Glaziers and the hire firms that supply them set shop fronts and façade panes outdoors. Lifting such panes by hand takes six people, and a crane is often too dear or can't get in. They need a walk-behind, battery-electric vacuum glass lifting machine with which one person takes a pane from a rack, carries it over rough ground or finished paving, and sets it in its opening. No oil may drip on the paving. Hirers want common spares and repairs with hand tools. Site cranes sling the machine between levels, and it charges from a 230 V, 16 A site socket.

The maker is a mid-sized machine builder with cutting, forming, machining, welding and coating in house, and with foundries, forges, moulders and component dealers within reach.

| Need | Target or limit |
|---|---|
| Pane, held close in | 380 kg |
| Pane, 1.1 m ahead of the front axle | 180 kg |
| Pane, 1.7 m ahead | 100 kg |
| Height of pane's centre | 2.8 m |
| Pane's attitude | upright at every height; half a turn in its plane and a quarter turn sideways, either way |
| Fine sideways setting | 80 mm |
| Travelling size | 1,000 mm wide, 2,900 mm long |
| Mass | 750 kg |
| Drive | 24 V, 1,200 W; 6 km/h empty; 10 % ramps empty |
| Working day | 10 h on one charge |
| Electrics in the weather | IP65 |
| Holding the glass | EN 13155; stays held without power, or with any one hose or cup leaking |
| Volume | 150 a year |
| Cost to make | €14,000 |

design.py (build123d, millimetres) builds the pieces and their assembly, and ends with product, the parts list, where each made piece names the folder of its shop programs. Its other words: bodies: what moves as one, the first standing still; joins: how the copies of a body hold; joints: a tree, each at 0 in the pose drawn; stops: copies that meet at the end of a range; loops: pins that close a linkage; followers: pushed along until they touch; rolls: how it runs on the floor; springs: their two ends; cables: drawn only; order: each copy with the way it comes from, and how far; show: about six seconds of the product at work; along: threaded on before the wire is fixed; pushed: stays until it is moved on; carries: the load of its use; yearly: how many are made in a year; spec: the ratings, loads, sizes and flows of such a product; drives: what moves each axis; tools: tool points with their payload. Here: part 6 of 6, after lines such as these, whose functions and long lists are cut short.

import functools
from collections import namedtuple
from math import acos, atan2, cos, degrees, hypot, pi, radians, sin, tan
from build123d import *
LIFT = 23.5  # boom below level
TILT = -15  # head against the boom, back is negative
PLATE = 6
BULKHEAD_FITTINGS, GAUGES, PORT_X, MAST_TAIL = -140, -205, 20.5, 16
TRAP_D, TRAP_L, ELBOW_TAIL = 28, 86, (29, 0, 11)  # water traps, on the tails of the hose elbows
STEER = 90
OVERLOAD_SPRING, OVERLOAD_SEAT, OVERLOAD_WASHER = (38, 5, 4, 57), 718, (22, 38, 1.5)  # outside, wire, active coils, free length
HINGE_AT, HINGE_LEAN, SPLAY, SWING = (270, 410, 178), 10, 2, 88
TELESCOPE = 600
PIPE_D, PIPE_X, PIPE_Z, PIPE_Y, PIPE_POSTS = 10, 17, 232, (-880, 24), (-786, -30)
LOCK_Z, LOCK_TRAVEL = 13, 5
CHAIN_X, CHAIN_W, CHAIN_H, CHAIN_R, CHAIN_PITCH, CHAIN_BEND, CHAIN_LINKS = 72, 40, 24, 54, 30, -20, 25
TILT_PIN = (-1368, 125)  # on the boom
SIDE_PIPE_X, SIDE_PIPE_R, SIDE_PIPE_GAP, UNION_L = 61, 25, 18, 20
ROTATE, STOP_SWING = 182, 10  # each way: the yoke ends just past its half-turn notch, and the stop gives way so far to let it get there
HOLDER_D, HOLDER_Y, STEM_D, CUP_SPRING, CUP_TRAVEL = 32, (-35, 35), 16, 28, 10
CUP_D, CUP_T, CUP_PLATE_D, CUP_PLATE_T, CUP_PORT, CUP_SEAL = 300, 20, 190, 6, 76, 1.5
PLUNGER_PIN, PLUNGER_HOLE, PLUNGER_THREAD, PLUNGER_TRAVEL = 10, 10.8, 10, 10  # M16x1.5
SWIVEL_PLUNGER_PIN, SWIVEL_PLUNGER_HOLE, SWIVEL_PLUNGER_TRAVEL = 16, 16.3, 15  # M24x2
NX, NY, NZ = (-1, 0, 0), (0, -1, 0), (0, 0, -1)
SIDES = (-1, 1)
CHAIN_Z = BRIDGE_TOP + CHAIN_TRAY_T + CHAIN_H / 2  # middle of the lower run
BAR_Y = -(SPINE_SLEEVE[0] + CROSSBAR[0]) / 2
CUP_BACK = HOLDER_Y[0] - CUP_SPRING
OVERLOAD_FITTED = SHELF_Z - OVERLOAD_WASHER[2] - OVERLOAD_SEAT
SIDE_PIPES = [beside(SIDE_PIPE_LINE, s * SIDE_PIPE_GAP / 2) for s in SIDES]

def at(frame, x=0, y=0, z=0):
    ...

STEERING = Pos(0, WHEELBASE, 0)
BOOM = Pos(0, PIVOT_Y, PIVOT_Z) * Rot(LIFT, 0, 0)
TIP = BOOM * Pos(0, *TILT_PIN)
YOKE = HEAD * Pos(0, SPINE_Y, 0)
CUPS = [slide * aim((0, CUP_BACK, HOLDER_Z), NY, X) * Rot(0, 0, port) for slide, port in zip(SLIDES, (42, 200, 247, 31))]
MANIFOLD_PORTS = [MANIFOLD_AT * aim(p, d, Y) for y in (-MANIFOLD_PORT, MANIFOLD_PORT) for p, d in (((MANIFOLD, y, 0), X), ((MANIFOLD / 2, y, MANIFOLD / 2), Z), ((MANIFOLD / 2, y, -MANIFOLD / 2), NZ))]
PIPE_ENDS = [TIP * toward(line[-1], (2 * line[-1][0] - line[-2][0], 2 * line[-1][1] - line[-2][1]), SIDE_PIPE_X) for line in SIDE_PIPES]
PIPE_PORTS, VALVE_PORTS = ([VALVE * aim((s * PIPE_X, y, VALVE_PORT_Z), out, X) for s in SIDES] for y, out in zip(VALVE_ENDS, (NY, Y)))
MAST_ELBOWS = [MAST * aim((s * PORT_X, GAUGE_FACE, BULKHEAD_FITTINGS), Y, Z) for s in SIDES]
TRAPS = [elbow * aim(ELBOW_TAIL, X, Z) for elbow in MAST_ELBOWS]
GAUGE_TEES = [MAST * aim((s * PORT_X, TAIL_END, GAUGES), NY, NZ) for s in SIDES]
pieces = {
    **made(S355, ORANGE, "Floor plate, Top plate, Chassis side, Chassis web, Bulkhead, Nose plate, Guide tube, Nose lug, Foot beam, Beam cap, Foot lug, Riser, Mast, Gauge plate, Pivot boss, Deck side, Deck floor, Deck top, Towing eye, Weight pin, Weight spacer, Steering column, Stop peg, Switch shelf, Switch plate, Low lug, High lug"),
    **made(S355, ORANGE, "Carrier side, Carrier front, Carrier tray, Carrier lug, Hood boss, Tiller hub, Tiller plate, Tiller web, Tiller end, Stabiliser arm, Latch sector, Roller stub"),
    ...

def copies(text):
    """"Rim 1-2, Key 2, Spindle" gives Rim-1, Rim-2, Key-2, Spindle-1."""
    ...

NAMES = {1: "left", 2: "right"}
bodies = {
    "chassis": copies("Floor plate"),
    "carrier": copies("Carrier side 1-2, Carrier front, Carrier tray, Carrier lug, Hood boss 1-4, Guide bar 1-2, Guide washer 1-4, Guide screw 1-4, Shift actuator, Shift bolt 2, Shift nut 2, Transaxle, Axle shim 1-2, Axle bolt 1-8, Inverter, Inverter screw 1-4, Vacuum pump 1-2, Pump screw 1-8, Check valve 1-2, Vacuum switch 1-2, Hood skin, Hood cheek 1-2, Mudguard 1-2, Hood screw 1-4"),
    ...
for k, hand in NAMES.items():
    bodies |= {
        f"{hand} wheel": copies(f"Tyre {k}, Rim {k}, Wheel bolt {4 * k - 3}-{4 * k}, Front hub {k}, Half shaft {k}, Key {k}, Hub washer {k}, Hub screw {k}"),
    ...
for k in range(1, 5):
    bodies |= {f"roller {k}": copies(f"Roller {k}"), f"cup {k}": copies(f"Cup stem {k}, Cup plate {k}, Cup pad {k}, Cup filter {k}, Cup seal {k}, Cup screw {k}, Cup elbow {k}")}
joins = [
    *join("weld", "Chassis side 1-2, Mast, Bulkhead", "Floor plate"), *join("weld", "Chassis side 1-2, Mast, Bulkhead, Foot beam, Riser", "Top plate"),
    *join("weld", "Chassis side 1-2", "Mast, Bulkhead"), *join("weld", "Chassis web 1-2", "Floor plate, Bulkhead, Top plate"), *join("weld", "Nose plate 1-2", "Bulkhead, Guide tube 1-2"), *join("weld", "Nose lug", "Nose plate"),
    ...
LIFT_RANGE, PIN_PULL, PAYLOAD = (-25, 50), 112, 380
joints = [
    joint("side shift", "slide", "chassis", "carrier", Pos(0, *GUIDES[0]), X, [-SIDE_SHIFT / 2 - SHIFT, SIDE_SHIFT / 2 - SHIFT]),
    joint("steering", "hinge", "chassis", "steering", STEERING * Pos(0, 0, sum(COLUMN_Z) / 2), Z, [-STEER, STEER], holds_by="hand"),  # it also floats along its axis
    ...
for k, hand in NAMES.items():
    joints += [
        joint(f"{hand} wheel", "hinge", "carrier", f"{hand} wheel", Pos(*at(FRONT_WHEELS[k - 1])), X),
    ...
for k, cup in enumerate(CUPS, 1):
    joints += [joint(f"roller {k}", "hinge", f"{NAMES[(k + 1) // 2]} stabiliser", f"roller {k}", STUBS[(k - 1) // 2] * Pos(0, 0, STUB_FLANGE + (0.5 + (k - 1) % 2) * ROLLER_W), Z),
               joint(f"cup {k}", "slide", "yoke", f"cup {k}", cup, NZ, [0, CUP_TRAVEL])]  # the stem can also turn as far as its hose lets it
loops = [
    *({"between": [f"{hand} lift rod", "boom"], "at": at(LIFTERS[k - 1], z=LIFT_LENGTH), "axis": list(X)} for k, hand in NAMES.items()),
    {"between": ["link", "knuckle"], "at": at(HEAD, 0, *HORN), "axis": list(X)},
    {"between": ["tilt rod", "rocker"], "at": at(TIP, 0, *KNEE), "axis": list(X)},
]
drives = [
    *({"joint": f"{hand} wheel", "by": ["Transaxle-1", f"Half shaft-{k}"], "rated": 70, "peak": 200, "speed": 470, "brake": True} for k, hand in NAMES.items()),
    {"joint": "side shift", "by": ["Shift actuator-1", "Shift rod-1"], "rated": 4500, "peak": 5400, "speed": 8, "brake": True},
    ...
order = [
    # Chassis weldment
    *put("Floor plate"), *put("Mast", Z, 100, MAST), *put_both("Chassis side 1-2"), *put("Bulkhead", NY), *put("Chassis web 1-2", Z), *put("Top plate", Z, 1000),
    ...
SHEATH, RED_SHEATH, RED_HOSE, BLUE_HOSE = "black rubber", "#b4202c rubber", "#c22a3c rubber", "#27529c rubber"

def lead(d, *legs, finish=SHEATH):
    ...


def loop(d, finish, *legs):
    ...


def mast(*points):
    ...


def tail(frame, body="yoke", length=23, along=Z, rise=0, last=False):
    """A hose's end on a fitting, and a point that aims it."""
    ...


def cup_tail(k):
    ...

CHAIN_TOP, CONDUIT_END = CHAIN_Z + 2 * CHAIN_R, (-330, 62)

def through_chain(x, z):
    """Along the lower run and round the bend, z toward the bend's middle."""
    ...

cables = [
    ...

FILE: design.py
    *(lead(8, ("chassis", tee, (0, 0, 18), (0, 0, 55)), ("chassis", elbow, (0, 0, -PLATE - MAST_TAIL - 55), (0, 0, -PLATE - MAST_TAIL))) for tee, elbow in zip(GAUGE_TEES, MAST_ELBOWS)),
    *(loop(10, SHEATH, tail(trap, "chassis", TRAP_L), mast((s * PORT_X, 135, 70)), ("boom", BOOM, (s * PIPE_X, 205, 135), (s * PIPE_X, 175, 208)), tail(port, "boom", last=True)) for s, trap, port in zip(SIDES, TRAPS, VALVE_PORTS)),
    *(lead(10, ("boom", BOOM, (s * PIPE_X, PIPE_Y[0] - UNION_L, PIPE_Z), (s * PIPE_X, PIPE_Y[0] - 60 + 6 * s, PIPE_Z), (CHAIN_X + 7 * s, PIPE_Y[0] - 60 + 6 * s, CHAIN_Z)), through_chain(7 * s, -4.4),
           ("tip", TIP, (CHAIN_X + 7 * s, 545, CHAIN_TOP - TILT_PIN[1] + 4.4), (SIDE_PIPE_X, line[0][0] + UNION_L + 18, line[0][1]), (SIDE_PIPE_X, line[0][0] + UNION_L, line[0][1])), finish=colour) for s, line, colour in zip(SIDES, SIDE_PIPES, (RED_HOSE, BLUE_HOSE))),
    loop(11, RED_HOSE, tail(MANIFOLD_PORTS[3]), ("yoke", YOKE, (175, 18, 54), (246, 35, -19), (282, 60, -95)), ("fork", YOKE, (292, 105, -190), (268, 165, -255), (228, 235, -278)), ("tip", YOKE, (170, 305, -258), (98, 368, -198)), tail(PIPE_ENDS[0], "tip", 52, last=True)),
    loop(11, BLUE_HOSE, tail(MANIFOLD_PORTS[0]), ("yoke", YOKE, (165, -3, 50), (226, 15, -16), (260, 40, -92)), ("fork", YOKE, (277, 90, -205), (262, 152, -293), (222, 225, -338)), ("tip", YOKE, (150, 300, -300), (85, 385, -195)), tail(PIPE_ENDS[1], "tip", 52, last=True)),
    loop(11, RED_HOSE, tail(MANIFOLD_PORTS[4]), ("yoke", YOKE, (45, 22, 260), (36, 44, 390), (5, 48, 478), (-55, 12, 526), (-112, -28, 522), (-160, -75, 492)), cup_tail(1)),
    loop(11, BLUE_HOSE, tail(MANIFOLD_PORTS[1]), ("yoke", YOKE, (45, -12, 195), (60, -22, 250), (100, -52, 276), (160, -85, 265)),
         ("cup 2", YOKE, (235, -98, 235), (305, -98, 245), (325, -98, 285), (305, -100, 325)), cup_tail(2)),  # its slack for the yoke's widest setting lies in a loop behind the cup
    loop(11, RED_HOSE, tail(MANIFOLD_PORTS[5]), ("yoke", YOKE, (57, -20, -66), (50, -42, -155), (17, -60, -218), (2, -76, -272), (52, -86, -302), (134, -84, -301), (225, -88, -305)), cup_tail(3)),
    loop(11, BLUE_HOSE, tail(MANIFOLD_PORTS[2]), ("yoke", YOKE, (46, 12, -75), (80, 12, -210), (90, 20, -300), (62, 44, -395), (0, 48, -445), (-55, 8, -452), (-150, -85, -436)), cup_tail(4)),
]

stops = [
    *({"joint": "steering", "at": s * STEER, "between": ["Stop disc-1", "Stop peg-1"]} for s in SIDES),
    *({"joint": f"{hand} stabiliser", "at": angle, "between": [f"Stabiliser arm-{k}", f"Arm stop-{k + more}"]} for k, hand in NAMES.items() for angle, more in ((0, 0), (SWING, 2))),
    {"joint": "extension", "at": TELESCOPE, "between": ["Stop block-1", "Stop plate-1"]},
    # The spine's lug pushes the swing stop to the end of its slot, and that ends the yoke's turn.
    *({"joint": name, "at": s * end, "between": ["Swing stop-1", "Fork bottom-1"]} for name, end in (("rotation", ROTATE), ("swing stop", STOP_SWING)) for s in SIDES),
]

UPRIGHT = -LIFT - TILT  # tilt, less lift, with the pane upright
show = [
    {"move": {"lift": 24, "tilt": 24 + UPRIGHT, "steering": 35, "left latch": PLUNGER_TRAVEL, "right latch": PLUNGER_TRAVEL, "cross pin": PIN_PULL}, "seconds": 1},
    {"move": {"steering": 0, "left stabiliser": SWING, "right stabiliser": SWING, "extension": TELESCOPE}, "seconds": 0.8},
    {"move": {"roll": 500, "left latch": 0, "right latch": 0, "extension": 0, "valve lock": LOCK_TRAVEL}, "seconds": 1},
    {"move": {"cross pin": 0, "telescope": 150, "valve": 90, "swivel latch": SWIVEL_PLUNGER_TRAVEL, "rotation latch": PLUNGER_TRAVEL}, "seconds": 0.6},
    {"move": {"valve lock": 0, "lift": 60, "tilt": 60 + UPRIGHT, "telescope": 500, "swivel": 30}, "seconds": 1.4},
    {"move": {"rotation": 90, "swivel": 0, "side shift": 50}, "seconds": 1},
    {"move": {"telescope": TELESCOPE, "swivel latch": 0, "rotation latch": 0}, "seconds": 0.5},
]

# Each circuit's way through the manifold, from the head's hose to its two cups.
flows = [{"of": "air", "bar": -0.7, "in": at(MANIFOLD_PORTS[feed], z=20), "out": at(MANIFOLD_PORTS[feed + k], z=20), "bore": 4} for feed in (0, 3) for k in (1, 2)]

product = {
    "name": "Outdoor glazing robot, high lifter, 380 kg",
    "yearly": 150,
    "pieces": pieces,
    "bodies": bodies,
    "joins": joins,
    "joints": joints,
    "loops": loops,
    "followers": [{"joint": "swing stop", "between": ["Swing stop-1", "Stop lug-1"], "pushed": True}],
    "drives": drives,
    "springs": [*({"copy": f"Cup spring-{k}", "from": [f"cup {k}", at(cup)], "to": ["yoke", at(cup, z=-CUP_SPRING)]} for k, cup in enumerate(CUPS, 1)),
                {"copy": "Overload spring-1", "from": ["steering", at(STEERING, z=OVERLOAD_SEAT)], "to": ["chassis", at(STEERING, z=OVERLOAD_SEAT + OVERLOAD_FITTED)]}],
    "rolls": {"along": list(NY), "wheels": [[f"{hand} {wheel}", f"Tyre-{k + more}"] for wheel, more in (("wheel", 0), ("rear wheel", 2)) for k, hand in NAMES.items()]},
    "tools": [{"on": "Spine-1", "at": at(YOKE, 0, BAR_Y + CUP_BACK - CUP_T - CUP_PLATE_T, 0), "payload_kg": PAYLOAD}],
    "cables": cables,
    "order": order,
    "stops": stops,
    "show": show,
    "carries": [{"on": copies("Cup plate 1-4"), "newtons": PAYLOAD * 9.81}],
    "spec": {"grams": 680000, "volts": 24, "watts": 1200, "ip": 65, "run_hours": 10, "flows": flows},  # IP65 is that of the bought units and the control box; hood and battery box only shed rain
}
